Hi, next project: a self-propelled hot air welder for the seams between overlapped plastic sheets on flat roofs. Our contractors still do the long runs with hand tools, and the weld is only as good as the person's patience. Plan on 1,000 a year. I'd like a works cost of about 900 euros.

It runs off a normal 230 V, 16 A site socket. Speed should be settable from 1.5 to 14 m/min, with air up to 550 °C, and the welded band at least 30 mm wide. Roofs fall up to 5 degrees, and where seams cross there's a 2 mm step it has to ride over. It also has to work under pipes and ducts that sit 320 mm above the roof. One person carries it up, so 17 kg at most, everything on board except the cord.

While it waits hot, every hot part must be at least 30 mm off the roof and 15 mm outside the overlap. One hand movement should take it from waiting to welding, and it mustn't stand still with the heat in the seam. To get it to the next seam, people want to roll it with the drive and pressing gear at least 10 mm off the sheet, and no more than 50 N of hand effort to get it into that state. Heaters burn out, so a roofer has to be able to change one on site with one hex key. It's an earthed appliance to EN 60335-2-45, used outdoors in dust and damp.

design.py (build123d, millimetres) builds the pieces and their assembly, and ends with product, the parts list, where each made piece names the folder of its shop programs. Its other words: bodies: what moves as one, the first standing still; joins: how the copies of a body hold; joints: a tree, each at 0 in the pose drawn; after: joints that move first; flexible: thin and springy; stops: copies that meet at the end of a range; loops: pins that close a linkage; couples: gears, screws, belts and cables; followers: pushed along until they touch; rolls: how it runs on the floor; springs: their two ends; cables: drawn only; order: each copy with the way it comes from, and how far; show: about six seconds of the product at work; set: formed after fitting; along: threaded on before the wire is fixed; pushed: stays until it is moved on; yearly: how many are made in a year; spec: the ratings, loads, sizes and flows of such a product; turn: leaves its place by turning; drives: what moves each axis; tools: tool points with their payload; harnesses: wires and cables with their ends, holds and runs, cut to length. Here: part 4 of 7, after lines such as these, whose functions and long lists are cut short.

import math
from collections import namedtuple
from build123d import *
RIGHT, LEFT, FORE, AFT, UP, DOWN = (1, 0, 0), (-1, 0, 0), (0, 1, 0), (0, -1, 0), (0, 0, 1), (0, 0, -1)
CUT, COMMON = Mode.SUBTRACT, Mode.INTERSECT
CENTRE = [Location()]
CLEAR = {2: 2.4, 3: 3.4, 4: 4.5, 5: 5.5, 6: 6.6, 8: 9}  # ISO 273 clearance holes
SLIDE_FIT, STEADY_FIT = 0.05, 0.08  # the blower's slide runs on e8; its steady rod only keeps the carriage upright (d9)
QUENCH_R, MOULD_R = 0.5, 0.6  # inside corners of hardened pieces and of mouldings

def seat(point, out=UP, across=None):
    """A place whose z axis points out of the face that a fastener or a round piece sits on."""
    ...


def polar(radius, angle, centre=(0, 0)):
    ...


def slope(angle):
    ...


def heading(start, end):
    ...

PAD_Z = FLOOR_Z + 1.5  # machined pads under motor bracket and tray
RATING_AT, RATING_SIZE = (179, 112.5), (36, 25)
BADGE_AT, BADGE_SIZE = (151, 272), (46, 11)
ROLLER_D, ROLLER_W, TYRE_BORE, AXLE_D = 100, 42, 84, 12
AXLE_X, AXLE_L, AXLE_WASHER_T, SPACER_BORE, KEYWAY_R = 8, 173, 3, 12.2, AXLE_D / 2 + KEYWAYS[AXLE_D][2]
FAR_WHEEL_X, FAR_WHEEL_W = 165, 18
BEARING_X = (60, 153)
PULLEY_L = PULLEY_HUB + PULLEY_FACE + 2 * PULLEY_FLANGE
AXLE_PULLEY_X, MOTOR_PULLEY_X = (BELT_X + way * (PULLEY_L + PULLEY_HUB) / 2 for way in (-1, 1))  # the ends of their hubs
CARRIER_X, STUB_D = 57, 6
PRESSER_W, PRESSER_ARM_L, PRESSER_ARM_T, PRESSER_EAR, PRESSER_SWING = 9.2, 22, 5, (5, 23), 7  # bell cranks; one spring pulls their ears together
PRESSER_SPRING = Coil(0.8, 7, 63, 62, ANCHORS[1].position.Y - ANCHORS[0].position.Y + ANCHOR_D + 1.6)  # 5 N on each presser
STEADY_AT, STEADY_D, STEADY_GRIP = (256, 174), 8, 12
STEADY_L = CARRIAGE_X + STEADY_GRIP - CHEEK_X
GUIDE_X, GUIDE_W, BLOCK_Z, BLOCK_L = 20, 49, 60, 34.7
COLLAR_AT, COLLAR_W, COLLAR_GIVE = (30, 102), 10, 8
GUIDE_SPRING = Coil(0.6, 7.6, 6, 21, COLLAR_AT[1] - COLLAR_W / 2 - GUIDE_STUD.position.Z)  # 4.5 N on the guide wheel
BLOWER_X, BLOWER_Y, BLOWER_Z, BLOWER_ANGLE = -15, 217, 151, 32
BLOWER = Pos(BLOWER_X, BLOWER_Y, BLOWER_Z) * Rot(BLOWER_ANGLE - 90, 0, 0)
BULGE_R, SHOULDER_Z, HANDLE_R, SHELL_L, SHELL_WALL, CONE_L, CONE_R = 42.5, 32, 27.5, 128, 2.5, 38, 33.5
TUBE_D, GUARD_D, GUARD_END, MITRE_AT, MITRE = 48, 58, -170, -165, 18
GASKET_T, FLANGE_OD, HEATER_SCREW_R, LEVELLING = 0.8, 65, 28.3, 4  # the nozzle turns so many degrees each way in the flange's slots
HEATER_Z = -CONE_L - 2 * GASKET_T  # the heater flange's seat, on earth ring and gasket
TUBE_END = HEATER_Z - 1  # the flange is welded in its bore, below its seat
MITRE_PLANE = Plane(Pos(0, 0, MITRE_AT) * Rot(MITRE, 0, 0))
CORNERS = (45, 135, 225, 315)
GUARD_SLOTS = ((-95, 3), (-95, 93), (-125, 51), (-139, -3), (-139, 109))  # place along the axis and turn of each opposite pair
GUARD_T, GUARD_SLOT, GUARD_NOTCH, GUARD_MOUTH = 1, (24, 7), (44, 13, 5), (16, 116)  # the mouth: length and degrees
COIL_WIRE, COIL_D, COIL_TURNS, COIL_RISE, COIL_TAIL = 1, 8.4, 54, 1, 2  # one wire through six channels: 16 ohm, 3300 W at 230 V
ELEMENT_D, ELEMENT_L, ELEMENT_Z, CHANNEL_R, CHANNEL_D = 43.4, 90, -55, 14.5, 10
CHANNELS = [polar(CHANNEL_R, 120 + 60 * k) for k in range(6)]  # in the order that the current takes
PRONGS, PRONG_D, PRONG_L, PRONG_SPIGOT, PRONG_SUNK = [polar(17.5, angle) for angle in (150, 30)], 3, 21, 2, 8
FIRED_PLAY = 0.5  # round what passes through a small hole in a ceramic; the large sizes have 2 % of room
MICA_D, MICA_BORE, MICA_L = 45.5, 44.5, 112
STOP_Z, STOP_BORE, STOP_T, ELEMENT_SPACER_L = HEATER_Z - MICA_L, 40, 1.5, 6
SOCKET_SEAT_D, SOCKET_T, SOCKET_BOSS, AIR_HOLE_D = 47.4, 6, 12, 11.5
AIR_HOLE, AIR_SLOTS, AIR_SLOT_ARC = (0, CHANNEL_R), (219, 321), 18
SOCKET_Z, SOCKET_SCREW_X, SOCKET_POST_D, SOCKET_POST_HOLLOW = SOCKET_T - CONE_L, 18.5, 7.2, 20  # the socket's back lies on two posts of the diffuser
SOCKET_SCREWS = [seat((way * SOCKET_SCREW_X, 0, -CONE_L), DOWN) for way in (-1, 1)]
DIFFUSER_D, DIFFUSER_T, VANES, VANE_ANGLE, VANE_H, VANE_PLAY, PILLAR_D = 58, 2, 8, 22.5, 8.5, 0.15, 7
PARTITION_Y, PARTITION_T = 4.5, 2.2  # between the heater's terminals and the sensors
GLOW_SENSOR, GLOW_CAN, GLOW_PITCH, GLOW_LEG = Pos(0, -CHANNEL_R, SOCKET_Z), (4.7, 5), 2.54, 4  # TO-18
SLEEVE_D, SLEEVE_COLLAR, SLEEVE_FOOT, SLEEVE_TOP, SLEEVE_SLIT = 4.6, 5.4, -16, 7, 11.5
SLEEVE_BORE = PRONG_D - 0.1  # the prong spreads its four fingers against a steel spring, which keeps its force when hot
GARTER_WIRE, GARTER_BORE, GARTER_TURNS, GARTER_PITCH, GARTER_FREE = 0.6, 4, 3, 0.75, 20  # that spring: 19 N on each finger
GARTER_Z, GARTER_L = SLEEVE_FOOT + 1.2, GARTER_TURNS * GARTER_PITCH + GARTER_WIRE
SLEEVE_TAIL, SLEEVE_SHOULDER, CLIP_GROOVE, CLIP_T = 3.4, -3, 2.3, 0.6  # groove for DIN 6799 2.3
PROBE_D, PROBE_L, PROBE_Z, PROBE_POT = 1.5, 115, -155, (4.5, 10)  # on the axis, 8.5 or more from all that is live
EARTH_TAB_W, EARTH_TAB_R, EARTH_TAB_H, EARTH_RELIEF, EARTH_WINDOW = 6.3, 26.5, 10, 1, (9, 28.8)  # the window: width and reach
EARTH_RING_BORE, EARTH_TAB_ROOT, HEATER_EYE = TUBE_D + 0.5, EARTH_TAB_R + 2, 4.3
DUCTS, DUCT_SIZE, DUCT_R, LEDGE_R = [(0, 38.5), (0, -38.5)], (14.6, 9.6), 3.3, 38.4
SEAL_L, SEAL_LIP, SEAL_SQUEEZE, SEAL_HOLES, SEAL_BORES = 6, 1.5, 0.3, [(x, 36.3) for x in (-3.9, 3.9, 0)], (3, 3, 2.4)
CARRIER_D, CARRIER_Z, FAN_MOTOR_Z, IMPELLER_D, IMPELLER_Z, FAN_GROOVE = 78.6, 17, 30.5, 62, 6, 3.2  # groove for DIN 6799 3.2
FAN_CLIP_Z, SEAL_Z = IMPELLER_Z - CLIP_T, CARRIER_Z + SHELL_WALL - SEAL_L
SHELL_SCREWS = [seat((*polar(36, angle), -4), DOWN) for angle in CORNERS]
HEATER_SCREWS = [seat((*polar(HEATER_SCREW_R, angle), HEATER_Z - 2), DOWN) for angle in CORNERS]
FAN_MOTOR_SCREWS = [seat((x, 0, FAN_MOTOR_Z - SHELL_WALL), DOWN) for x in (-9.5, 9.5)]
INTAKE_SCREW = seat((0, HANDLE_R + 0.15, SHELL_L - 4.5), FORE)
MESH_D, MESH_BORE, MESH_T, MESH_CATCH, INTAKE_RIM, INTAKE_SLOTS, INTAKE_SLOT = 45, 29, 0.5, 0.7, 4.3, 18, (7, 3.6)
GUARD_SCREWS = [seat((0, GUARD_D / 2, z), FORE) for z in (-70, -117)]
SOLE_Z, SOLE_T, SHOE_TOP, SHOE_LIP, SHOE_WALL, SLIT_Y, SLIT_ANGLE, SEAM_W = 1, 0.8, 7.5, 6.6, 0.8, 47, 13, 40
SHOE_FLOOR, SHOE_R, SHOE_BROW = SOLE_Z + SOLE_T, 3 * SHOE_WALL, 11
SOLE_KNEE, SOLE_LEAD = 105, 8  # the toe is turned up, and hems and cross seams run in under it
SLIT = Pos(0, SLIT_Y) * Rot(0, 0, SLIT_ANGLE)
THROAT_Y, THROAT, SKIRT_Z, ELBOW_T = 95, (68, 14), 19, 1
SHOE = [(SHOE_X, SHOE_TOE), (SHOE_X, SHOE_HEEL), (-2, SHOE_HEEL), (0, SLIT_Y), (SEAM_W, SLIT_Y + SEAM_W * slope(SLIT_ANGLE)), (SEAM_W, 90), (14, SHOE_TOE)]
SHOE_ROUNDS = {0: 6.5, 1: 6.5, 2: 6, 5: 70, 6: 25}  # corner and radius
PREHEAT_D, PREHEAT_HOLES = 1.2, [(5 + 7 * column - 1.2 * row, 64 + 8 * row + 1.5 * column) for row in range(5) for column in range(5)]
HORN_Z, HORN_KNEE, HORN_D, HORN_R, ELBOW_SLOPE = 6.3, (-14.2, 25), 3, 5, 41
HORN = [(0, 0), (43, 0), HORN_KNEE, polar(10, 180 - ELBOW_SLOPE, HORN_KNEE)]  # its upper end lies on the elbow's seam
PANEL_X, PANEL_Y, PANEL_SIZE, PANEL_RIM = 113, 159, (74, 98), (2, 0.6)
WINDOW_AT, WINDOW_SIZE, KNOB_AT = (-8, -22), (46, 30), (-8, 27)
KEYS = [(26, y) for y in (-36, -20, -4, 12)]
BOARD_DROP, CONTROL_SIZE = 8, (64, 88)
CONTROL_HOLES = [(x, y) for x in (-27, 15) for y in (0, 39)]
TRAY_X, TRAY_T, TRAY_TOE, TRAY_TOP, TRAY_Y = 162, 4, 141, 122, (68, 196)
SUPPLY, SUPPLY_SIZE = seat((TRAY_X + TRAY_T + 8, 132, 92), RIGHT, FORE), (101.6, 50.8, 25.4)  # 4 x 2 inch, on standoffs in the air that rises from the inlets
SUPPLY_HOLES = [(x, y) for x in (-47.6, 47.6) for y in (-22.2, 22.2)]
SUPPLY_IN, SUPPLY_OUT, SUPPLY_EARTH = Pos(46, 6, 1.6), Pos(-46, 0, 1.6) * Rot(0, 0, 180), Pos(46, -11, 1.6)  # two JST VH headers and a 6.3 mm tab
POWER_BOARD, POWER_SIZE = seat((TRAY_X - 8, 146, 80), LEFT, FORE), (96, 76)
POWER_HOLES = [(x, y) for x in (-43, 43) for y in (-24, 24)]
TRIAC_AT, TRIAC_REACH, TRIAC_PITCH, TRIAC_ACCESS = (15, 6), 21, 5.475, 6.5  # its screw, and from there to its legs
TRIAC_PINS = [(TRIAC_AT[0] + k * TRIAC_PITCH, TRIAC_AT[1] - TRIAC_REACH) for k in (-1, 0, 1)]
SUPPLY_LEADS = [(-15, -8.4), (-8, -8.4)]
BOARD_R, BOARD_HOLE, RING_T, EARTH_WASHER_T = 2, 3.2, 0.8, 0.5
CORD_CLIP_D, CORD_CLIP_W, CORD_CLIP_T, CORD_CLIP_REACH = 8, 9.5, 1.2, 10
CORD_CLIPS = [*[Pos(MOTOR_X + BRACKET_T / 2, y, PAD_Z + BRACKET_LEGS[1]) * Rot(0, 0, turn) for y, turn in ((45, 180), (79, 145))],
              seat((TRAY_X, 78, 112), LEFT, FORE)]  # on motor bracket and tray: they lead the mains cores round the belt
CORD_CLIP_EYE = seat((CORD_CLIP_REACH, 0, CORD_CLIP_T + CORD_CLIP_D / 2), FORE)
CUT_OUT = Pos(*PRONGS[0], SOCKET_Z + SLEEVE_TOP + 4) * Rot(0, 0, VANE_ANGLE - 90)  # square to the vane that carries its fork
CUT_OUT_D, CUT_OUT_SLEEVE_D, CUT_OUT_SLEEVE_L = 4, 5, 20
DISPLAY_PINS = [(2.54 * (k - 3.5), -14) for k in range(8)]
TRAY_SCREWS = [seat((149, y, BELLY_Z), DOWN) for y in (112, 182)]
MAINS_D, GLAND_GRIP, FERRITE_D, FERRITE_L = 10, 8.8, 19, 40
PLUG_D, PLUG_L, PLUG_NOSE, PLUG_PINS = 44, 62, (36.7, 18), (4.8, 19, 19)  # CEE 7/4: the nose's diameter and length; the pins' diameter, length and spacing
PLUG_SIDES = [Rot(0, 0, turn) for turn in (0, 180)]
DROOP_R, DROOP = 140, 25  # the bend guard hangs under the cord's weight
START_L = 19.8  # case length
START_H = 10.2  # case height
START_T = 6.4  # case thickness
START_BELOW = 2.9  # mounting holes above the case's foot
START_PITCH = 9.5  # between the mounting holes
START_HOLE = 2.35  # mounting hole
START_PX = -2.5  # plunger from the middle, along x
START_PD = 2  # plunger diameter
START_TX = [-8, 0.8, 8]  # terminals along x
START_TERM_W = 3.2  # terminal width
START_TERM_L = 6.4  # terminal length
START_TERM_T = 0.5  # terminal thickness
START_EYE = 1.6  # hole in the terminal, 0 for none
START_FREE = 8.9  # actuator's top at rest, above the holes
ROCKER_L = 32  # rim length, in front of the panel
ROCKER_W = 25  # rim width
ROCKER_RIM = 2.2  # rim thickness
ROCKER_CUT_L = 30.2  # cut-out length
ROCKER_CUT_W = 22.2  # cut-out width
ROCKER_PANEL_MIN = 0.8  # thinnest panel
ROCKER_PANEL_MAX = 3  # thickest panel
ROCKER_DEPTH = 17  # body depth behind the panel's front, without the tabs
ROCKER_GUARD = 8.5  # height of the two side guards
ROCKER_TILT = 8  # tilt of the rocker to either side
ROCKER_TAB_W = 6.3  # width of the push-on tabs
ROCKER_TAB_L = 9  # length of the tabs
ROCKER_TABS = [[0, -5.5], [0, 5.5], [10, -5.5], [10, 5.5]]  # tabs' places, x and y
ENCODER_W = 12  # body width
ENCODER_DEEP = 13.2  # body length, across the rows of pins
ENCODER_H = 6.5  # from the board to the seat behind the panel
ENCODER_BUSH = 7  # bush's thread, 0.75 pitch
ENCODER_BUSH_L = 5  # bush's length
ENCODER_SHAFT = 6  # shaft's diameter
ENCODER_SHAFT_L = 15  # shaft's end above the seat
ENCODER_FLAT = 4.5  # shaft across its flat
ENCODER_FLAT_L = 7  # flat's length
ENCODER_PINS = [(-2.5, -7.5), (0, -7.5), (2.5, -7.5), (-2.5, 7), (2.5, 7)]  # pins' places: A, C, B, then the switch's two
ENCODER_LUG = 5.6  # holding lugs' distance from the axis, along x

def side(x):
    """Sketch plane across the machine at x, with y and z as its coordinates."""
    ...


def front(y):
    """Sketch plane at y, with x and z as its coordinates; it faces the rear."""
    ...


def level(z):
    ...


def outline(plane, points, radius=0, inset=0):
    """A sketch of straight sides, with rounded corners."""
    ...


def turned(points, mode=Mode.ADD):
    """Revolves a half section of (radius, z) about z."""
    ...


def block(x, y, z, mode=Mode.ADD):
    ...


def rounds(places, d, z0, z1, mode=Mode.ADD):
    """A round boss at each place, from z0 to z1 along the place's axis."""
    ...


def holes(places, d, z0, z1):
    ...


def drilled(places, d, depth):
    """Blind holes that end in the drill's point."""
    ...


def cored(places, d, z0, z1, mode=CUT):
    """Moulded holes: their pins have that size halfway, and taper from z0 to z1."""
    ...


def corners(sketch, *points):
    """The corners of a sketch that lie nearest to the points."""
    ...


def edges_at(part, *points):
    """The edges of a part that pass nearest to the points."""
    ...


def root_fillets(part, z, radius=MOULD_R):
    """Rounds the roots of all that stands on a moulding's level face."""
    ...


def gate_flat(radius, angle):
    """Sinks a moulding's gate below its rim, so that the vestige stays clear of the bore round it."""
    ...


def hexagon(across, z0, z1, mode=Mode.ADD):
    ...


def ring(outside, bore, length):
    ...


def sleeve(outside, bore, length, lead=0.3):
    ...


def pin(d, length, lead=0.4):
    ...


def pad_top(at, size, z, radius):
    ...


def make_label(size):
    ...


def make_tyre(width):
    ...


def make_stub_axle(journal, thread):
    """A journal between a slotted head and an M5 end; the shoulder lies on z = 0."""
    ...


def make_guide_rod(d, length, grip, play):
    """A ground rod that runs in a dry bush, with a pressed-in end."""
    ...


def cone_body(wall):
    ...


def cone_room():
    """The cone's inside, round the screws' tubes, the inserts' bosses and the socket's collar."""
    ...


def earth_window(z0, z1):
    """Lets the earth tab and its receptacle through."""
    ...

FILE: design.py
def make_blower_cone():
    with BuildPart() as cone:
        add(cone_body(0))
        add(cone_room(), mode=CUT)
        for place in SHELL_SCREWS:
            at = tuple(place.position)[:2]
            extrude(pad_top(at, None, place.position.Z, 3.5), -CONE_L, taper=-0.75, mode=CUT)
            extrude(pad_top(at, None, place.position.Z, 1.8), -place.position.Z, taper=-0.6, mode=CUT)
        holes(HEATER_SCREWS, 5, -11.3, 0)
        holes(CENTRE, SOCKET_SEAT_D, -CONE_L, SOCKET_Z)
        earth_window(-CONE_L, SOCKET_Z + 2)
    return cone.part


def fuse_fork():
    """Rises from a vane of the diffuser, and straddles the sleeved thermal fuse."""
    r, z = CUT_OUT_SLEEVE_D / 2, CUT_OUT.position.Z
    with BuildPart() as blade:
        with BuildSketch(level(-DIFFUSER_T)), PolarLocations(11.5, 1, VANE_ANGLE + 90):
            SlotOverall(16, 2.6)
        extrude(amount=z - r - 1 + DIFFUSER_T, taper=0.6)
        rounds(CENTRE, 44, -DIFFUSER_T, 0)
        root_fillets(blade, -DIFFUSER_T, DIFFUSER_T / 2)
        with BuildSketch(CUT_OUT * seat((0, 0, 0), FORE)):
            Circle(r)
            Polygon((r, 0), (r + 0.2, 2 * r), (-r - 0.2, 2 * r), (-r, 0), align=None)
        extrude(amount=CUT_OUT_SLEEVE_L, mode=CUT)
    return blade.part


def make_diffuser():
    """The shell's screws clamp its pillars between cone and motor carrier. It carries the element's socket, which is wired in the open before the cone goes on."""
    with BuildPart() as diffuser:
        rounds(CENTRE, DIFFUSER_D, -DIFFUSER_T, 0)
        with BuildSketch(), PolarLocations(DIFFUSER_D / 2, VANES, VANE_ANGLE):
            SlotOverall(25, 1.6)
        extrude(amount=-VANE_H, taper=1)
        fillet(diffuser.edges().filter_by(GeomType.LINE).filter_by_position(Axis.Z, -DIFFUSER_T - 0.1, 0.1 - DIFFUSER_T), MOULD_R)
        add(cone_body(SHELL_WALL + VANE_PLAY), mode=COMMON)
        gate_flat(BULGE_R - SHELL_WALL - VANE_PLAY, VANE_ANGLE)
        # Posts, partition and fork
        with BuildSketch(level(-DIFFUSER_T)):
            SlotArc(Edge.make_three_point_arc((-SOCKET_SCREW_X, 0), (0, PARTITION_Y), (SOCKET_SCREW_X, 0)), PARTITION_T)
        extrude(amount=SOCKET_Z + DIFFUSER_T + 0.5, taper=0.6)
        with BuildSketch(level(-DIFFUSER_T)), PolarLocations(SOCKET_SCREW_X, len(SOCKET_SCREWS)):
            Circle(SOCKET_POST_D / 2)
        extrude(amount=SOCKET_Z + DIFFUSER_T, taper=0.6)
        root_fillets(diffuser, -DIFFUSER_T, DIFFUSER_T / 2)
        add(fuse_fork())
        cored(SOCKET_SCREWS, 2.4, -SOCKET_T, -SOCKET_T - 10)
        cored(SOCKET_SCREWS, 3.2, -CONE_L, SOCKET_POST_HOLLOW - CONE_L)
        # Arms and pillars
        with BuildSketch(), PolarLocations(DIFFUSER_D / 2, len(CORNERS), CORNERS[0]):
            SlotOverall(18, 4)
        extrude(amount=3, taper=1)
        pillars = [tuple(place.position)[:2] for place in SHELL_SCREWS]
        for at in pillars:
            extrude(pad_top(at, None, 0, PILLAR_D / 2), CARRIER_Z, taper=0.75)
        cored(pillars, 3.9, 0, CARRIER_Z)
    return diffuser.part


def make_motor_carrier():
    top, seat_z = CARRIER_Z + SHELL_WALL, FAN_MOTOR_Z - SHELL_WALL
    with BuildPart() as legs:
        with BuildSketch(level(top)), PolarLocations(20, 4, CORNERS[0]):
            Rectangle(16, 2.6)
        extrude(amount=FAN_MOTOR_Z - top, taper=1)
        turned([(16, top), (26, top), (17, FAN_MOTOR_Z), (13, FAN_MOTOR_Z), (13, seat_z), (14, seat_z)], COMMON)
    with BuildPart() as carrier:
        rounds(CENTRE, CARRIER_D, CARRIER_Z, top)
        for at in DUCTS:  # these keep the heater's and sensor's leads off the impeller
            extrude(pad_top(at, (18, 13), CARRIER_Z, 5), 1 - CARRIER_Z, taper=0.75)
            extrude(pad_top(at, DUCT_SIZE, top, DUCT_R), -top, taper=-0.75, mode=CUT)
        turned([(0, 0), (39, 0), (CARRIER_D / 2, CARRIER_Z), (CARRIER_D / 2, top), (0, top)], COMMON)
        gate_flat(CARRIER_D / 2, 0)  # the shell's ledge covers it
        holes(CENTRE, 32, 0, top)  # the impeller's eye
        add(legs.part)
        rounds(CENTRE, 28, seat_z, FAN_MOTOR_Z)
        holes(CENTRE, 9, 0, FAN_MOTOR_Z)
        holes(SHELL_SCREWS, 3.8, -30, 0)
        holes(FAN_MOTOR_SCREWS, CLEAR[3], -3, 0)
    return carrier.part


def make_seal(leads):
    """Shuts a duct round its leads, so that no air runs back to the impeller's eye."""
    with BuildPart() as seal:
        extrude(pad_top(DUCTS[0], [size + 2 * SEAL_SQUEEZE for size in DUCT_SIZE], 0, DUCT_R + SEAL_SQUEEZE), SEAL_L)
        rounds(CENTRE, 79 + 2 * SEAL_SQUEEZE, 0, SEAL_L, COMMON)
        with BuildSketch(level(SEAL_L)):  # its lip lies on the carrier, and its rim under the shell's ledge
            with Locations(DUCTS[0]):
                RectangleRounded(DUCT_SIZE[0] + 2 * SEAL_LIP, DUCT_SIZE[1] + 2 * SEAL_LIP, DUCT_R + SEAL_LIP)
            Circle(LEDGE_R, mode=COMMON)
        extrude(amount=SEAL_LIP)
        for at, d in zip(SEAL_HOLES[:leads], SEAL_BORES):
            holes([at], d, 0, SEAL_L + SEAL_LIP)
    return seal.part


def fan_journal(d, z):
    with BuildSketch(level(z)) as journal:
        Circle(d / 2)
        split(bisect_by=side(1.5), keep=Keep.BOTTOM)
    return journal.sketch


def make_impeller():
    floor = IMPELLER_Z + 1.5
    with BuildSketch(level(floor)) as blade:
        SlotArc(Edge.make_three_point_arc((13.5, 0.7), (21.5, 4.5), (26.7, 13)), 1.5)
    with BuildPart() as impeller:
        turned([(0, IMPELLER_Z), (IMPELLER_D / 2, IMPELLER_Z), (IMPELLER_D / 2, floor), (6.5, floor), (4.6, floor + 2), (4.4, 14), (0, 14)])
        for k in range(9):
            extrude(Rot(0, 0, 40 * k) * blade.sketch, CARRIER_Z - 0.6 - floor, dir=UP, taper=0.75)
        root_fillets(impeller, floor)
        extrude(fan_journal(3.96, 14), -6, mode=CUT)
        cored(CENTRE, 4.6, IMPELLER_Z, 8)
    return impeller.part


def make_fan_motor():
    with BuildPart() as motor:
        add(pin(28, 56, 1))
        holes(CENTRE, 5.1, 0, 30)
        holes([(place.position.X, 0) for place in FAN_MOTOR_SCREWS], 3, 0, 5)
    return motor.part


def make_fan_shaft():
    with BuildPart() as shaft:
        rounds(CENTRE, 5, 14 - FAN_MOTOR_Z, 29.9)
        extrude(fan_journal(4, 0), FAN_CLIP_Z - 1.2 - FAN_MOTOR_Z)
        add(seat((0, 0, FAN_CLIP_Z + CLIP_T - FAN_MOTOR_Z), DOWN) * ring(5, FAN_GROOVE, CLIP_T + 0.05), mode=CUT)
    return shaft.part


def intake_windows():
    """The core reaches through these to form the lips that the mesh snaps under."""
    with BuildPart() as windows:
        with BuildSketch(level(-MOULD_R)), PolarLocations(MESH_D / 2, 3, 30):
            Rectangle(6, INTAKE_SLOT[1])
        extrude(amount=MOULD_R + SHELL_WALL + MESH_T)
        rounds(CENTRE, MESH_D + 0.2, -MOULD_R, INTAKE_RIM, COMMON)
    return windows.part


def make_intake_cap():
    r, recess = HANDLE_R - SHELL_WALL, MESH_D / 2 + 0.1
    with BuildPart() as cap:
        turned([(10, -9), (12.95, -9), (13.1, 0), (r - 2.2, 0), (r - 2.05, -8), (r - 0.15, -8), (r, 0), (r + 1, 0), (r + 1, 1.2), (r - 1.2, INTAKE_RIM),
                (recess, INTAKE_RIM), (recess, SHELL_WALL), (10, SHELL_WALL)])  # M20 x 1.5
        fillet(edges_at(cap, (13.1, 0, 0), (r - 2.2, 0, 0)), MOULD_R)
        extrude(pad_top((0, 19.7), (5.2, 8), 0, 0.5), -7.5, taper=1)
        with BuildSketch(), PolarLocations((MESH_D + MESH_BORE) / 4, INTAKE_SLOTS, 90):
            SlotOverall(*INTAKE_SLOT)
        extrude(amount=SHELL_WALL, mode=CUT)
        with BuildSketch(level(SHELL_WALL)), PolarLocations(MESH_D / 2, 3, 30):
            Rectangle(2 * MESH_CATCH, INTAKE_SLOT[1] - 0.4)
        extrude(amount=INTAKE_RIM - SHELL_WALL)
        add(intake_windows(), mode=CUT)
        cored([Pos(0, 0, -SHELL_L) * INTAKE_SCREW], 2.3, 0, -10.5)
    return cap.part


def make_conduit_gland():
    """Straight fitting M20 x 1.5 for 18.5 mm corrugated conduit, with a seal that grips the wires."""
    with BuildPart() as gland:
        turned([(7, -9), (10, -9), (10, 0), (12, 0), (12, 8), (13, 9), (13, 21), (12, 22), (9.4, 22), (9.4, 6), (GLAND_GRIP / 2, 6), (GLAND_GRIP / 2, 0), (7, 0)])
        hexagon(24.5, 0, 5)
        holes(CENTRE, GLAND_GRIP, 0, 5)
    return gland.part

def make_element_socket():
    foot = ELEMENT_Z + CONE_L
    with BuildPart() as socket:
        add(pin(SOCKET_SEAT_D - 1, SOCKET_T))
        holes([AIR_HOLE], AIR_HOLE_D, 0, SOCKET_T)
        with BuildSketch():
            for angle in AIR_SLOTS:
                SlotArc(Edge.make_three_point_arc(*[polar(CHANNEL_R, angle + k * AIR_SLOT_ARC / 2) for k in (-1, 0, 1)]), AIR_HOLE_D)
        extrude(amount=SOCKET_T, mode=CUT)
        holes([Pos(0, 0, CONE_L) * place for place in SOCKET_SCREWS], CLEAR[3], -SOCKET_T, 0)
        holes([Pos(0, 0, CONE_L) * GLOW_SENSOR], GLOW_CAN[0] + FIRED_PLAY, -SOCKET_T, 0)
        rounds(CENTRE, SOCKET_BOSS, foot, 0)  # the element stands on this boss, so that the contacts lie in the cold air before it
        holes(PRONGS, SLEEVE_TAIL + FIRED_PLAY, 0, SOCKET_T)
        holes(PRONGS, SLEEVE_COLLAR + FIRED_PLAY, 0, SOCKET_T + SLEEVE_SHOULDER)
        holes(CENTRE, PROBE_D + FIRED_PLAY, foot, SOCKET_T)
        holes(CENTRE, PROBE_POT[0] + FIRED_PLAY, PROBE_Z + PROBE_L + CONE_L, SOCKET_T)
    return socket.part


def make_contact_sleeve():
    """Split to grip the prong; the heater's lead is crimped into its tail."""
    r, bore, collar, tail = SLEEVE_D / 2, PRONG_D / 2, SLEEVE_COLLAR / 2, SLEEVE_TAIL / 2
    with BuildPart() as contact:
        turned([(bore + 0.3, SLEEVE_FOOT), (r - 0.3, SLEEVE_FOOT), (r, SLEEVE_FOOT + 0.6), (r, SLEEVE_SHOULDER - 1), (collar, SLEEVE_SHOULDER - 1), (collar, SLEEVE_SHOULDER),
                (tail, SLEEVE_SHOULDER), (tail, SLEEVE_TOP), (0, SLEEVE_TOP), (0, SLEEVE_FOOT + bore + 0.3)])
        add(ring(SLEEVE_D, CLIP_GROOVE, CLIP_T + 0.05), mode=CUT)
        add(Pos(0, 0, GARTER_Z) * ring(SLEEVE_COLLAR, GARTER_BORE, GARTER_L + 0.15), mode=CUT)
        drilled([seat((0, 0, SLEEVE_FOOT), DOWN)], SLEEVE_BORE, SLEEVE_SLIT + 0.3)
        drilled([seat((0, 0, SLEEVE_TOP))], 2, 4.5)
        with Locations(Rot(0, 0, 0), Rot(0, 0, 90)):
            block((-3, 3), (-0.25, 0.25), (SLEEVE_FOOT, SLEEVE_FOOT + SLEEVE_SLIT), CUT)
    return contact.part


def make_contact_spring():
    with BuildPart() as spring:
        with BuildLine() as path:
            Helix(GARTER_PITCH, GARTER_TURNS * GARTER_PITCH, (GARTER_BORE + GARTER_WIRE) / 2, (0, 0, GARTER_WIRE / 2))
        with BuildSketch(Plane(path.wire() @ 0, z_dir=path.wire() % 0)):
            Circle(GARTER_WIRE / 2)
        sweep(path=path.wire(), is_frenet=True)
    return spring.part


def make_thermal_fuse():
    """One lead is doubled over and crimped into a contact sleeve."""
    with BuildPart() as fuse:
        with BuildLine(Plane.YZ) as lead:
            FilletPolyline((0, -4), (0, 0), (18, 0), radius=2)
        with BuildSketch(level(-4)):
            Circle(0.6)
        sweep(path=lead.wire())
        rounds(CENTRE, 2, -8, -4)
        add(seat((0, 4, 0), FORE) * pin(CUT_OUT_D, 11, 0.8))
    return fuse.part


def make_glow_sensor():
    """A phototransistor that looks at the coils' inlet ends, which stay dark as long as air flows."""
    with BuildPart() as sensor:
        rounds(CENTRE, GLOW_CAN[0], -GLOW_CAN[1], 0)
        rounds(CENTRE, GLOW_CAN[0] + 0.9, 0, 0.3)
        rounds([(way * GLOW_PITCH / 2, 0) for way in (-1, 1)], 0.45, 0, GLOW_LEG)
    return sensor.part


def make_earth_tab():
    """A ring that all four heater screws clamp between the flange and their inserts' heads, metal on metal; its tab takes a 6.3 mm receptacle."""
    t, relief, root = GASKET_T, EARTH_TAB_W / 2 + EARTH_RELIEF, EARTH_TAB_ROOT
    with BuildPart() as tab:
        add(ring(FLANGE_OD, EARTH_RING_BORE, t))
        holes([polar(HEATER_SCREW_R, angle) for angle in CORNERS], HEATER_EYE, 0, t)
        block((-relief, relief), (-root, 0), (0, t), CUT)
        with BuildSketch(Plane.YZ):
            with BuildLine():
                FilletPolyline((-root, t / 2), (-EARTH_TAB_R, t / 2), (-EARTH_TAB_R, EARTH_TAB_H), radius=1.5 * t)
            trace(line_width=t)
        extrude(amount=EARTH_TAB_W / 2, both=True)
    return tab.part


def coil_runs():
    """The heating wire's heading and length on each straight: from the first prong, from channel to channel, and on to the second prong."""
    stations, runs = [PRONGS[0], *CHANNELS, PRONGS[1]], []
    for k, (start, end) in enumerate(zip(stations, stations[1:])):
        tail = k in (0, len(CHANNELS))
        skew = math.asin((COIL_D / 2 if tail else COIL_D) / math.dist(start, end))
        runs.append((heading(start, end) + (-1) ** k * math.degrees(skew), math.dist(start, end) * math.cos(skew) + tail * COIL_TAIL))
    return runs


def coil_winds():
    """The angle and pitch of the wire's coil in each channel."""
    runs = coil_runs()
    angles = [360 * COIL_TURNS + (-1) ** k * (runs[k][0] - runs[k + 1][0]) % 360 for k in range(len(CHANNELS))]
    return [(angle, (ELEMENT_L + 2 * COIL_RISE) * 360 / angle) for angle in angles]


def make_heating_coil():
    """One wire, threaded to and fro through the core; both tails end at the cold face."""
    runs, lengths = coil_runs(), []
    at = Vector(*polar(-COIL_TAIL, runs[0][0], PRONGS[0]), COIL_RISE)
    for k, (angle, length) in enumerate(runs):
        along = Vector(polar(1, angle))
        with BuildPart() as straight:
            rounds([seat(at, tuple(along), UP)], COIL_WIRE, 0, length)
        lengths.append(straight.part)
        if k < len(CHANNELS):
            at += along * length
            centre = Vector(*CHANNELS[k], at.Z)
            channel = seat(centre, UP if k % 2 else DOWN, tuple(at - centre))
            wound, pitch = coil_winds()[k]
            with BuildPart() as coil:
                with BuildLine() as path:
                    for turn in range(COIL_TURNS):
                        Helix(pitch, pitch * (1 if turn < COIL_TURNS - 1 else wound / 360 - turn), COIL_D / 2, (0, 0, turn * pitch))
                with BuildSketch(Plane.XZ), Locations((COIL_D / 2, 0)):
                    Circle(COIL_WIRE / 2)
                sweep(path=path.wire(), is_frenet=True)
            lengths.append(channel * coil.part)
            at = (channel * Pos(path.wire() @ 1)).position
    with BuildPart() as wire:
        add(lengths, clean=False)
    return wire.part


def make_element_core():
    with BuildPart() as core:
        rounds(CENTRE, ELEMENT_D, -ELEMENT_L, 0)
        holes(CHANNELS, CHANNEL_D, -ELEMENT_L, 0)
        holes(PRONGS, PRONG_SPIGOT + 0.3, -ELEMENT_L, 0)
        holes(CENTRE, PROBE_D + 2 * FIRED_PLAY, -ELEMENT_L, 0)
    return core.part


def make_heater_tube():
    with BuildPart() as tube:
        rounds(CENTRE, TUBE_D, -180, TUBE_END)
        holes(CENTRE, TUBE_D - 2, -180, 0)
        split(bisect_by=MITRE_PLANE)
    return tube.part


def make_guard_saddle():
    with BuildPart() as saddle:
        rounds(CENTRE, GUARD_D - 2, -6, 6)
        holes(CENTRE, TUBE_D, -6, 6)
        block((-7, 7), (0, 30), (-6, 6), COMMON)
        holes([seat((0, 0, 0), FORE)], 3, 0, 30)
    return saddle.part


def make_heat_guard():
    rim = HEATER_Z - 2
    with BuildPart() as guard:
        rounds(CENTRE, GUARD_D, GUARD_END, rim)
        holes(CENTRE, GUARD_D - 2 * GUARD_T, GUARD_END, 0)
        with BuildSketch(*[Rot(0, 0, turn + 180 * k) * seat((20, 0, z), RIGHT) for z, turn in GUARD_SLOTS for k in range(2)]):
            SlotOverall(*GUARD_SLOT)
        extrude(amount=12, mode=CUT)
        with BuildSketch(*[Rot(0, 0, angle) * seat((20, 0, rim), RIGHT) for angle in CORNERS]):  # round the flange screws
            RectangleRounded(*GUARD_NOTCH)
        extrude(amount=12, mode=CUT)
        with Locations(Pos(0, 0, GUARD_END) * Rot(0, 0, 90 - GUARD_MOUTH[1] / 2)):  # the elbow leaves downward
            Cylinder(GUARD_D, *GUARD_MOUTH, align=None, mode=CUT)
        holes(GUARD_SCREWS, CLEAR[3], -3, 1)
    return guard.part


def elbow_body(keep, wall, beyond=0):
    """Half the room within the elbow's skin, from the tube's mitre to the shoe, or beyond them."""
    d = TUBE_D - 2 * wall
    with BuildPart() as body:
        with BuildSketch(BLOWER * MITRE_PLANE.location) as mouth:
            SlotOverall(d / math.cos(math.radians(MITRE)), d, rotation=90)
            split(bisect_by=Plane.YZ, keep=keep)
        with BuildSketch(Pos(BLOWER_X, THROAT_Y, SKIRT_Z)) as skirt:
            SlotOverall(*(size - 2 * wall for size in THROAT), rotation=90)
            split(bisect_by=Plane.YZ, keep=keep)
        loft(ruled=True)
        extrude(skirt.sketch, SKIRT_Z - SHOE_TOP + beyond, dir=DOWN)
        if beyond:
            extrude(mouth.sketch, beyond, dir=UP)
    return body.part


def make_elbow_half(keep):
    """The nozzle's elbow is pressed in two halves, seamed in the blower's middle plane."""
    with BuildPart() as elbow:
        add(elbow_body(keep, 0))
        add(elbow_body(keep, ELBOW_T), mode=CUT)
    return elbow.part


def make_inner_elbow():
    return make_elbow_half(Keep.TOP)


def make_outer_elbow():
    return make_elbow_half(Keep.BOTTOM)


def shoe_plan(z):
    """The shoe's outline, inside its rounded shoulder."""
    with BuildSketch(level(z)) as plan:
        add(outline(Plane.XY, SHOE, inset=SHOE_R))
        for corner, radius in SHOE_ROUNDS.items():
            fillet(corners(plan, SHOE[corner]), radius)
    return plan.sketch


def shoe_body(wall):
    """The shoe as it is drawn, before its rim is trimmed; with a wall, the room in it."""
    top, lip = SHOE_TOP - SHOE_R, SHOE_LIP - SHOE_R
    with BuildPart() as body:
        extrude(shoe_plan(top), -top - 4)
        split(bisect_by=Plane((4, 0, top), z_dir=(lip - top, 0, 4 + SHOE_R - SEAM_W)))
        split(bisect_by=Plane(SLIT * seat((0, SHOE_R, lip - 0.2), (0, top - lip, -SHOE_BROW))))
        offset(amount=SHOE_R - wall)
    return body.part


def make_nozzle_shoe():
    with BuildPart() as shoe:
        add(shoe_body(0))
        add(shoe_body(SHOE_WALL), mode=CUT)
        split(bisect_by=level(SHOE_FLOOR))
        split(bisect_by=Plane(Pos(0, SOLE_KNEE, SHOE_FLOOR) * Rot(SOLE_LEAD, 0, 0)))
        with Locations(SLIT):  # trimmed back to open the slit
            block((SHOE_R + 0.5, SEAM_W - SHOE_R), (-1, 2), (0, SHOE_TOP), CUT)
        with BuildSketch(level(SHOE_TOP)), Locations((BLOWER_X, THROAT_Y)):
            SlotOverall(*(size - 2 * ELBOW_T for size in THROAT), rotation=90)
        extrude(amount=-2, mode=CUT)
        holes(PREHEAT_HOLES, PREHEAT_D, 3, 10)  # preheat the top sheet
    return shoe.part


def make_nozzle_sole():
    knee = (SOLE_KNEE, SOLE_Z + SOLE_T / 2)
    with BuildPart() as sole:
        with BuildSketch(Plane.YZ):
            with BuildLine():
                FilletPolyline((0, knee[1]), knee, polar(SEAM_W, SOLE_LEAD, knee), radius=1.5 * SOLE_T)
            trace(line_width=SOLE_T)
        extrude(amount=2 * SEAM_W, both=True)
        with BuildSketch():
            add(shoe_plan(0))
            offset(amount=SHOE_R)
        extrude(amount=SHOE_TOP, mode=COMMON)
    return sole.part


def make_nozzle_horn():
    """A wire that leads the sheet's edge past the elbow; it is welded at both ends."""
    with BuildPart() as horn:
        with BuildLine(Plane.YZ) as path:
            FilletPolyline(*HORN, radius=HORN_R)
        with BuildSketch(Plane.XZ):
            Circle(HORN_D / 2)
        sweep(path=path.wire())
    return horn.part


# ---- Electrics

def drooped(angle):
    return Pos(0, -DROOP_R, 22) * Rot(angle, 0, 0) * Pos(0, DROOP_R, 0)


def make_cord_gland():
    """Cable gland M20 x 1.5 with a ribbed bend guard."""
    with BuildPart() as gland:
        turned([(0, -8), (10, -8), (10, 0), (11, 0), (11, 7), (12, 8), (12, 21), (11, 22), (0, 22)])
        hexagon(24, 0, 5)
        holes(CENTRE, MAINS_D, -8, 22)
        for k in range(8):
            rounds([drooped(DROOP * (k + 0.6) / 8)], 23 - k, -2.1, 2.1)
        for d, mode in ((MAINS_D + 3, Mode.ADD), (MAINS_D + 0.6, CUT)):
            with BuildSketch(drooped(0)):
                Circle(d / 2)
            revolve(axis=Axis((0, -DROOP_R, 22), RIGHT), revolution_arc=DROOP, mode=mode)
    return gland.part


def make_ferrite():
    with BuildPart() as ferrite:
        Cylinder(FERRITE_D / 2, FERRITE_L)
        fillet(ferrite.edges().filter_by(GeomType.CIRCLE), 2.5)
        with BuildSketch(*[Rot(0, 0, 45 * k) * seat((FERRITE_D / 2 - 0.8, 0, 0), RIGHT) for k in range(8)]):  # flutes in its jacket
            SlotOverall(FERRITE_L - 10, 3)
        extrude(amount=2, mode=CUT)
        add(Pos(0, 0, -FERRITE_L / 2 - 2) * pin(MAINS_D + 3, FERRITE_L + 4))
        Hole(MAINS_D / 2)
    return ferrite.part


def make_mains_plug():
    """Rubber body of the earthed plug, about its shoulder; the cord leaves along z."""
    r, nose = PLUG_D / 2, PLUG_NOSE[0] / 2
    with BuildPart() as plug:
        turned([(0, -PLUG_NOSE[1]), (nose - 1, -PLUG_NOSE[1]), (nose, 1 - PLUG_NOSE[1]), (nose, 0), (r, 0), (r, 4), (17, 9), (15, 24), (16.5, 31), (10, 36), (7, PLUG_L), (0, PLUG_L)])
        with Locations(*[(0, 0, 41 + 5 * k) for k in range(4)]):  # bend guard
            add(ring(PLUG_D, MAINS_D + 3, 2), mode=CUT)
        for place in PLUG_SIDES:
            add([place * make_plug_pin(), place * make_plug_earth()], mode=CUT)
    return plug.part


def make_plug_pin():
    d, length, spacing = PLUG_PINS
    with BuildPart() as contact:
        rounds([(0, spacing / 2, -PLUG_NOSE[1])], d, -length, 10)
        fillet(contact.edges().sort_by(Axis.Z)[0], 2)
    return contact.part


def make_plug_earth():
    nose = PLUG_NOSE[0] / 2
    with BuildPart() as contact:
        block((nose - 2, nose), (-2.5, 2.5), (-PLUG_NOSE[1], -1))
        chamfer(contact.edges().group_by(Axis.Z)[0].sort_by(Axis.X)[-1], 0.8)
    return contact.part


def make_fuse_holder():
    with BuildPart() as holder:
        turned([(0, -28), (5, -28), (5, -9), (6, -9), (6, 0), (8, 0), (8, 2), (7, 2), (7, 9), (6, 10), (0, 10)])
        with Locations((0, -3), (0, 3)):
            block((-2.4, 2.4), (-0.25, 0.25), (-35, -28))
    return holder.part


def make_start_switch():
    top = START_H - START_BELOW
    with BuildPart() as case:
        with Locations((0, top - START_H / 2, START_T / 2)):
            Box(START_L, START_H, START_T)
        chamfer(case.edges().filter_by(Axis.Z), 0.4)
        with Locations((-START_PITCH / 2, 0, START_T / 2), (START_PITCH / 2, 0, START_T / 2)):
            Cylinder(START_HOLE / 2, START_T, mode=Mode.SUBTRACT)
        with Locations(Location((START_PX, top - 1, START_T / 2), (90, 0, 0))):
            Cylinder(START_PD / 2 + 0.05, 2.4, mode=Mode.SUBTRACT)  # the plunger's guide
        with BuildSketch(Plane.XY.offset(START_T - 1.2)):
            with Locations((0, top - START_H / 2)):
                Rectangle(START_L, START_H)
                Rectangle(START_L - 0.4, START_H - 0.4, mode=Mode.SUBTRACT)
        extrude(amount=0.15, mode=Mode.SUBTRACT)  # joint of case and cover
    return case.part


def make_start_plunger():
    foot = START_H - START_BELOW - 1.2
    with BuildPart() as plunger:
        with Locations(Location((START_PX, (START_FREE + foot) / 2, START_T / 2), (90, 0, 0))):
            Cylinder(START_PD / 2, START_FREE - foot)
        fillet(plunger.edges().group_by(Axis.Y)[-1], START_PD / 5)
    return plunger.part


def make_start_terminals():
    with BuildPart() as tabs:
        with Locations(*[(x, -START_BELOW - START_TERM_L / 2, START_T / 2) for x in START_TX]):
            Box(START_TERM_T, START_TERM_L, START_TERM_W)
        if START_EYE:
            with Locations(*[Location((x, -START_BELOW - START_TERM_L + 2.2, START_T / 2), (0, 90, 0)) for x in START_TX]):
                Cylinder(START_EYE / 2, 2, mode=Mode.SUBTRACT)
    return tabs.part


def make_main_switch():
    with BuildPart() as housing:
        with Locations((0, 0, ROCKER_RIM / 2)):
            Box(ROCKER_L, ROCKER_W, ROCKER_RIM)
        fillet(housing.edges().filter_by(Axis.Z), 1)
        chamfer(housing.faces().sort_by(Axis.Z)[-1].edges(), 0.5)
        for way in (-1, 1):
            guard = outline(front(way * (ROCKER_W / 2 - 1.3)), [(-15, 0), (15, 0), (14, ROCKER_GUARD), (-14, ROCKER_GUARD)], 1.5)
            extrude(guard, 0.7, both=True)
        with Locations((0, 0, -ROCKER_DEPTH / 2)):
            Box(ROCKER_CUT_L - 0.3, ROCKER_CUT_W - 0.3, ROCKER_DEPTH)
        fillet(housing.edges().filter_by(Axis.Z).group_by(Axis.Z)[0], 1.2)
        with BuildSketch(Plane.XZ):  # snap wedges at both ends; their slopes take every panel thickness
            end = ROCKER_CUT_L / 2 - 0.2
            Polygon((end, -ROCKER_PANEL_MIN), (end + 0.75, -ROCKER_PANEL_MAX - 0.4), (end, -ROCKER_DEPTH * 0.65), align=None)
            mirror(about=Plane.YZ)
        extrude(amount=ROCKER_CUT_W * 0.22, both=True)
        with Locations((0, 0, -2.5 - ROCKER_L / 10)):  # well for the rocker
            Box(ROCKER_CUT_L - 2.3, ROCKER_CUT_W - 1.7, ROCKER_L, align=(Align.CENTER, Align.CENTER, Align.MIN), mode=Mode.SUBTRACT)
        with Locations(Location((0, 0, ROCKER_RIM / 2), (90, 0, 0))):
            Cylinder(0.65, ROCKER_CUT_W - 0.8, mode=Mode.SUBTRACT)  # the rocker's pivots snap in here
        with Locations(*[(x, y, -ROCKER_DEPTH - ROCKER_TAB_L / 2) for x, y in ROCKER_TABS]):
            Box(0.8, ROCKER_TAB_W, ROCKER_TAB_L)
        with Locations(*[Location((x, y, -ROCKER_DEPTH - ROCKER_TAB_L * 0.6), (0, 90, 0)) for x, y in ROCKER_TABS]):
            Cylinder(ROCKER_TAB_W / 7, 2, mode=Mode.SUBTRACT)
    return housing.part


def make_switch_rocker():
    r, rise = ROCKER_CUT_L / 2 - 1.3, slope(ROCKER_TILT)
    top = ROCKER_RIM / 2 + 0.3  # height of the V's bottom above the pivot
    with BuildPart() as upright:
        with BuildSketch(Plane.XZ):
            Circle(r)
            Polygon((0, top), (r, top + r * rise), (r, -2), (-r, -2), (-r, top + r * rise), align=None, mode=Mode.INTERSECT)
        extrude(amount=ROCKER_CUT_W / 2 - 1, both=True)
        with Locations(Location((0, 0, 0), (90, 0, 0))):
            Cylinder(0.6, ROCKER_CUT_W - 0.9)
    with BuildPart() as rocker:
        with Locations(Location((0, 0, ROCKER_RIM / 2), (0, -ROCKER_TILT, 0))):
            add(upright.part)
    return rocker.part


def make_encoder():
    down = (Align.CENTER, Align.CENTER, Align.MAX)
    with BuildPart() as body:
        Box(ENCODER_W - 0.8, ENCODER_DEEP, ENCODER_H, align=down)
        chamfer(body.edges().filter_by(Axis.Z), 0.8)
        Box(ENCODER_W, 9, 1, align=down)  # the steel frame, folded down at both sides
        with Locations(*[(s * (ENCODER_W / 2 - 0.3), 0, 0) for s in (-1, 1)]):
            Box(0.6, 5, ENCODER_H - 1, align=down)
        with Locations(*[(s * ENCODER_LUG, 0, -ENCODER_H + 2) for s in (-1, 1)]):
            Box(0.6, 2.1, 5, align=down)  # lugs through the board
        for x, y in ENCODER_PINS:
            side = math.copysign(1, y)
            with Locations((x, y - side * 1.3, -ENCODER_H + 1.5)):
                Box(0.8, 3, 0.4)
            with Locations((x, y, -ENCODER_H + 1.7)):
                Box(0.8, 0.4, 5.2, align=down)
        Cylinder(ENCODER_BUSH / 2, ENCODER_BUSH_L, align=(Align.CENTER, Align.CENTER, Align.MIN))
        chamfer(body.edges().group_by(Axis.Z)[-1], 0.4)
        with Locations((0, 0, -3)):
            Cylinder(2.55, ENCODER_BUSH_L + 3, align=(Align.CENTER, Align.CENTER, Align.MIN), mode=Mode.SUBTRACT)
    return body.part


def make_encoder_shaft():
    up, shoulder = (Align.CENTER, Align.CENTER, Align.MIN), ENCODER_BUSH_L + 0.55
    with BuildPart() as shaft:
        with Locations((0, 0, -2.4)):
            Cylinder(2.5, shoulder + 3, align=up)  # the neck that runs in the bush
        with Locations((0, 0, shoulder)):
            Cylinder(ENCODER_SHAFT / 2, ENCODER_SHAFT_L - shoulder, align=up)
        chamfer(shaft.edges().group_by(Axis.Z)[-1], 0.5)
        with Locations((0, ENCODER_FLAT - ENCODER_SHAFT / 2, ENCODER_SHAFT_L - ENCODER_FLAT_L)):
            Box(ENCODER_SHAFT, ENCODER_SHAFT, ENCODER_FLAT_L, align=(Align.CENTER, Align.MIN, Align.MIN), mode=Mode.SUBTRACT)
    return shaft.part


def make_panel():
    with BuildPart() as panel:
        with BuildSketch(level(-1)) as face:
            Rectangle(*PANEL_SIZE)
            chamfer(face.vertices(), 3.5)
        extrude(amount=2 + PANEL_RIM[1])
        with BuildSketch(level(1)):
            offset(face.sketch_local, -PANEL_RIM[0], kind=Kind.INTERSECTION)
        extrude(amount=PANEL_RIM[1], taper=-50, mode=CUT)
        for at in CONTROL_HOLES:
            extrude(pad_top(at, None, -1, 2.7), 1 - BOARD_DROP, taper=1)
        root_fillets(panel, -1)
        cored(CONTROL_HOLES, 2.3, -BOARD_DROP, -1)
        with BuildSketch(level(-1)), Locations(WINDOW_AT):
            RectangleRounded(WINDOW_SIZE[0] - 3, WINDOW_SIZE[1] - 3, 1)
        extrude(amount=2, mode=CUT)
        with BuildSketch(level(0.2)), Locations(WINDOW_AT):
            RectangleRounded(WINDOW_SIZE[0] + 0.3, WINDOW_SIZE[1] + 0.3, 1)
        extrude(amount=1, mode=CUT)
        with BuildSketch(level(-1)), Locations(*KEYS):
            RectangleRounded(11.4, 12.4, 2.7)
        extrude(amount=2, mode=CUT)
        holes([KNOB_AT], 7.2, -1, 1)
    return panel.part


def make_key_mat():
    with BuildPart() as mat:
        block((KEYS[0][0] - 6.5, KEYS[0][0] + 6.5), (KEYS[0][1] - 7.5, KEYS[-1][1] + 7.5), (-2, -1))
        with BuildSketch(level(-1)), Locations(*KEYS):
            RectangleRounded(11, 12, 2.5)
        extrude(amount=2.8)
        rounds([(x, y + 8) for x, y in KEYS[:-1]], 4, -BOARD_DROP, -2)  # feet on the board
        rounds(KEYS, 4, -3.4, -2)  # each stands just clear of a tact switch
    return mat.part


def make_board(size, screw_holes):
    with BuildPart() as board:
        with BuildSketch():
            RectangleRounded(*size, BOARD_R)
            with Locations(*screw_holes):
                Circle(BOARD_HOLE / 2, mode=CUT)
        extrude(amount=1.6)
    return board.part


def make_display():
    with BuildPart() as display:
        block((-23.5, 23.5), (-16, 16), (0, 6))
        rounds(DISPLAY_PINS, 0.6, -3, 0)
    return display.part


def make_panel_knob():
    with BuildPart() as knob:
        turned([(0, 0), (11, 0), (10.5, 15), (9, 17), (0, 17)])
        holes([polar(11.6, 22.5 * k) for k in range(16)], 2.8, 2, 17)
        holes(CENTRE, 12, 0, 4.6)
        with BuildSketch():
            Circle(3)
            with Locations((3.5, 0)):
                Rectangle(4, 8, mode=CUT)
        extrude(amount=11.5, mode=CUT)
    return knob.part


def make_tray():
    """Carries supply and power board, and leads the triac's heat into the chassis."""
    section = [(TRAY_TOE, PAD_Z), (TRAY_X + TRAY_T, PAD_Z), (TRAY_X + TRAY_T, TRAY_TOP), (TRAY_X, TRAY_TOP), (TRAY_X, PAD_Z + TRAY_T), (TRAY_TOE, PAD_Z + TRAY_T)]
    with BuildPart() as tray:
        with BuildSketch(front(TRAY_Y[1])) as bent:
            Polygon(*section, align=None)
            for corner, radius in ((1, 2 * TRAY_T), (4, TRAY_T)):
                fillet(bent.vertices().sort_by_distance((*section[corner], 0))[0], radius)
        extrude(amount=TRAY_Y[1] - TRAY_Y[0])
        holes(TRAY_SCREWS, 4, -10, 0)
        holes([SUPPLY * Pos(x, y, -8) for x, y in SUPPLY_HOLES], 3, -TRAY_T, 0)
        holes([POWER_BOARD * Pos(x, y, -8) for x, y in (*POWER_HOLES, TRIAC_AT)], 3, -TRAY_T, 0)
        holes(CORD_CLIPS[2:], 3, -TRAY_T, 0)
    return tray.part


def make_supply():
    length, width, height = SUPPLY_SIZE
    with BuildPart() as supply:
        add(make_board((length, width), SUPPLY_HOLES))
        block((-22, 4), (-13, 13), (1.6, height))  # transformer
        block((24, 36), (-16, -2), (1.6, 18))  # mains choke
        with Locations((0, -21), (0, 21)):  # heat sinks
            block((-36, 36), (-1.5, 1.5), (1.6, height))
        rounds([(18, 8)], 18, 1.6, height - 1)  # capacitors
        rounds([(-31, -7), (-31, 7)], 10, 1.6, 20)
        for place, pins in ((SUPPLY_IN, 3), (SUPPLY_OUT, 4)):
            with Locations(place):
                block((-4.25, 4.25), (-1.98 * pins, 1.98 * pins), (0, 10))
        with Locations(SUPPLY_EARTH):
            block((-RING_T / 2, RING_T / 2), (-EARTH_TAB_W / 2, EARTH_TAB_W / 2), (0, 10))
    return supply.part


def make_tie_mount():
    with BuildPart() as mount:
        extrude(pad_top((0, 0), (19, 19), 0, 2), 1.5)
        extrude(pad_top((0, 0), (8, 8), 1.5, 1), 2.7)
        block((-5, 5), (-2, 2), (1.5, 3), CUT)
    return mount.part


def make_cord_clip():
    """P-clip, about its screw."""
    with BuildPart() as clip:
        block((-CORD_CLIP_W / 2, CORD_CLIP_REACH), (-CORD_CLIP_W / 2, CORD_CLIP_W / 2), (0, 2 * CORD_CLIP_T))
        fillet(clip.edges().filter_by(Axis.Z).group_by(Axis.X)[0], 4)
        rounds([CORD_CLIP_EYE], CORD_CLIP_D + 2 * CORD_CLIP_T, -CORD_CLIP_W / 2, CORD_CLIP_W / 2)
        holes([CORD_CLIP_EYE], CORD_CLIP_D, -CORD_CLIP_W, CORD_CLIP_W)
        holes(CENTRE, CLEAR[3], 0, 2 * CORD_CLIP_T)
    return clip.part


def make_standoff():
    with BuildPart() as standoff:
        hexagon(5.5, -8, 0)
        rounds(CENTRE, 3, -11.8, -8)
        holes(CENTRE, 3, -6, 0)
    return standoff.part


# ---- Pieces of one of the shapes above

def make_roller_tyre():
    return make_tyre(ROLLER_W)


def make_far_tyre():
    return make_tyre(FAR_WHEEL_W)


def make_duct_seal():
    return make_seal(2)


def make_sensor_seal():
    return make_seal(3)


def make_short_spacer():
    return sleeve(16, SPACER_BORE, BEARING_X[1] - AXLE_PULLEY_X - PULLEY_L)


def make_presser_axle():
    return make_stub_axle(PRESSER_W + 0.4, PRESSER_ARM_T)


def make_presser_pivot():
    return make_stub_axle(PRESSER_ARM_T + 0.4, 5)


def make_guide_axle():
    return make_stub_axle(GUIDE_X + 0.2, 6)


def make_guide_stud():
    head = GUIDE_SPRING.fitted_length + COLLAR_W
    with BuildPart() as guide:
        add(make_stub_axle(head, 5))
        fillet(edges_at(guide, (STUB_D / 2, 0, head)), QUENCH_R)
    return guide.part


def make_guide_spring():
    return ring(GUIDE_SPRING.outer, GUIDE_SPRING.outer - 2 * GUIDE_SPRING.wire, GUIDE_SPRING.fitted_length)


def make_presser_spring():
    wire, outer, length = PRESSER_SPRING.wire, PRESSER_SPRING.outer, PRESSER_SPRING.fitted_length
    with BuildPart() as spring:
        rounds(CENTRE, outer, outer - 2 * wire, length - outer + 2 * wire)
        holes(CENTRE, outer - 2 * wire, 0, length)
        with Locations(*[seat((0, 0, z), FORE) for z in (outer / 2, length - outer / 2)]):
            Torus((outer - wire) / 2, wire / 2)
    return spring.part


def make_axle_washer():
    return sleeve(20, 5.3, AXLE_WASHER_T)


def make_stop_ring():
    """Set to depth on a mandrel, and welded through the tube's open mitre."""
    return ring(TUBE_D - 2.2, STOP_BORE, STOP_T)


def make_element_spacer():
    """Keeps the live wire on the element's face off the earthed stop ring."""
    return ring(ELEMENT_D, STOP_BORE, ELEMENT_SPACER_L)


def make_steady_rod():
    return make_guide_rod(STEADY_D, STEADY_L, STEADY_GRIP, STEADY_FIT)


def make_rating_plate():
    return make_label(RATING_SIZE)


def make_badge():
    return make_label(BADGE_SIZE)


def make_window():
    return make_label(WINDOW_SIZE)


def make_heater_flange():
    with BuildPart() as flange:
        add(ring(FLANGE_OD, TUBE_D + 0.05, 2))
        with BuildSketch(), PolarLocations(0, len(CORNERS), CORNERS[0]):
            SlotArc(Edge.make_three_point_arc(*[polar(HEATER_SCREW_R, k * LEVELLING) for k in (-1, 0, 1)]), HEATER_EYE)
        extrude(amount=2, mode=CUT)
    return flange.part


def make_gasket():
    with BuildPart() as gasket:
        add(ring(FLANGE_OD, 43, GASKET_T))
        with BuildSketch(), PolarLocations(HEATER_SCREW_R + 5, len(CORNERS), CORNERS[0]):  # the inserts' heads pass through
            SlotCenterToCenter(10, 7.4)
        extrude(amount=GASKET_T, mode=CUT)
        earth_window(0, GASKET_T)
    return gasket.part


def make_mica_tube():
    return ring(MICA_D, MICA_BORE, MICA_L)


def make_prong():
    """The heating wire's tail is passed through it and welded on both sides."""
    r, spigot = PRONG_D / 2, PRONG_SPIGOT / 2
    with BuildPart() as prong:
        turned([(0, 0), (spigot - 0.2, 0), (spigot, 0.2), (spigot, PRONG_SUNK), (r, PRONG_SUNK), (r, PRONG_L - 1), (r - 0.5, PRONG_L), (0, PRONG_L)])
        holes([seat((0, 0, PRONG_SUNK + COIL_RISE), RIGHT)], COIL_WIRE + 0.1, -PRONG_D, PRONG_D)
    return prong.part


def make_thermocouple():
    with BuildPart() as probe:
        add(Pos(0, 0, PROBE_Z) * pin(PROBE_D, PROBE_L + 1, 0.2))
        add(Pos(0, 0, PROBE_Z + PROBE_L) * pin(*PROBE_POT, 0.2))
    return probe.part


def make_intake_mesh():
    """It is brushed where it lies, and is slit so that it comes off past the conduit."""
    with BuildPart() as mesh:
        add(ring(MESH_D, MESH_BORE, MESH_T))
        block((-0.25, 0.25), (0, MESH_D), (0, MESH_T), CUT)
    return mesh.part


def make_triac():
    """Insulated TOP3 case, about its screw; the legs are bent up into the power board."""
    with BuildPart() as triac:
        block((-7.6, 7.6), (-16, 4.5), (0, 1.5))
        chamfer(triac.edges().filter_by(Axis.Z).group_by(Axis.Y)[-1], 3)
        block((-7.6, 7.6), (-16, -3.6), (1.5, 4.5))
        holes(CENTRE, 4.1, 0, 1.5)
        with Locations(*[(k * TRIAC_PITCH, -TRIAC_REACH) for k in (-1, 0, 1)]):
            block((-0.6, 0.6), (-0.3, TRIAC_REACH - 16), (2.5, 3.1))
            block((-0.6, 0.6), (-0.3, 0.3), (2.5, 11))
    return triac.part

def make_power_board():
    with BuildPart() as board:
        add(make_board(POWER_SIZE, POWER_HOLES))
        holes([TRIAC_AT], TRIAC_ACCESS, 0, 1.6)
        holes(TRIAC_PINS + SUPPLY_LEADS, 1.5, 0, 1.6)
    return board.part
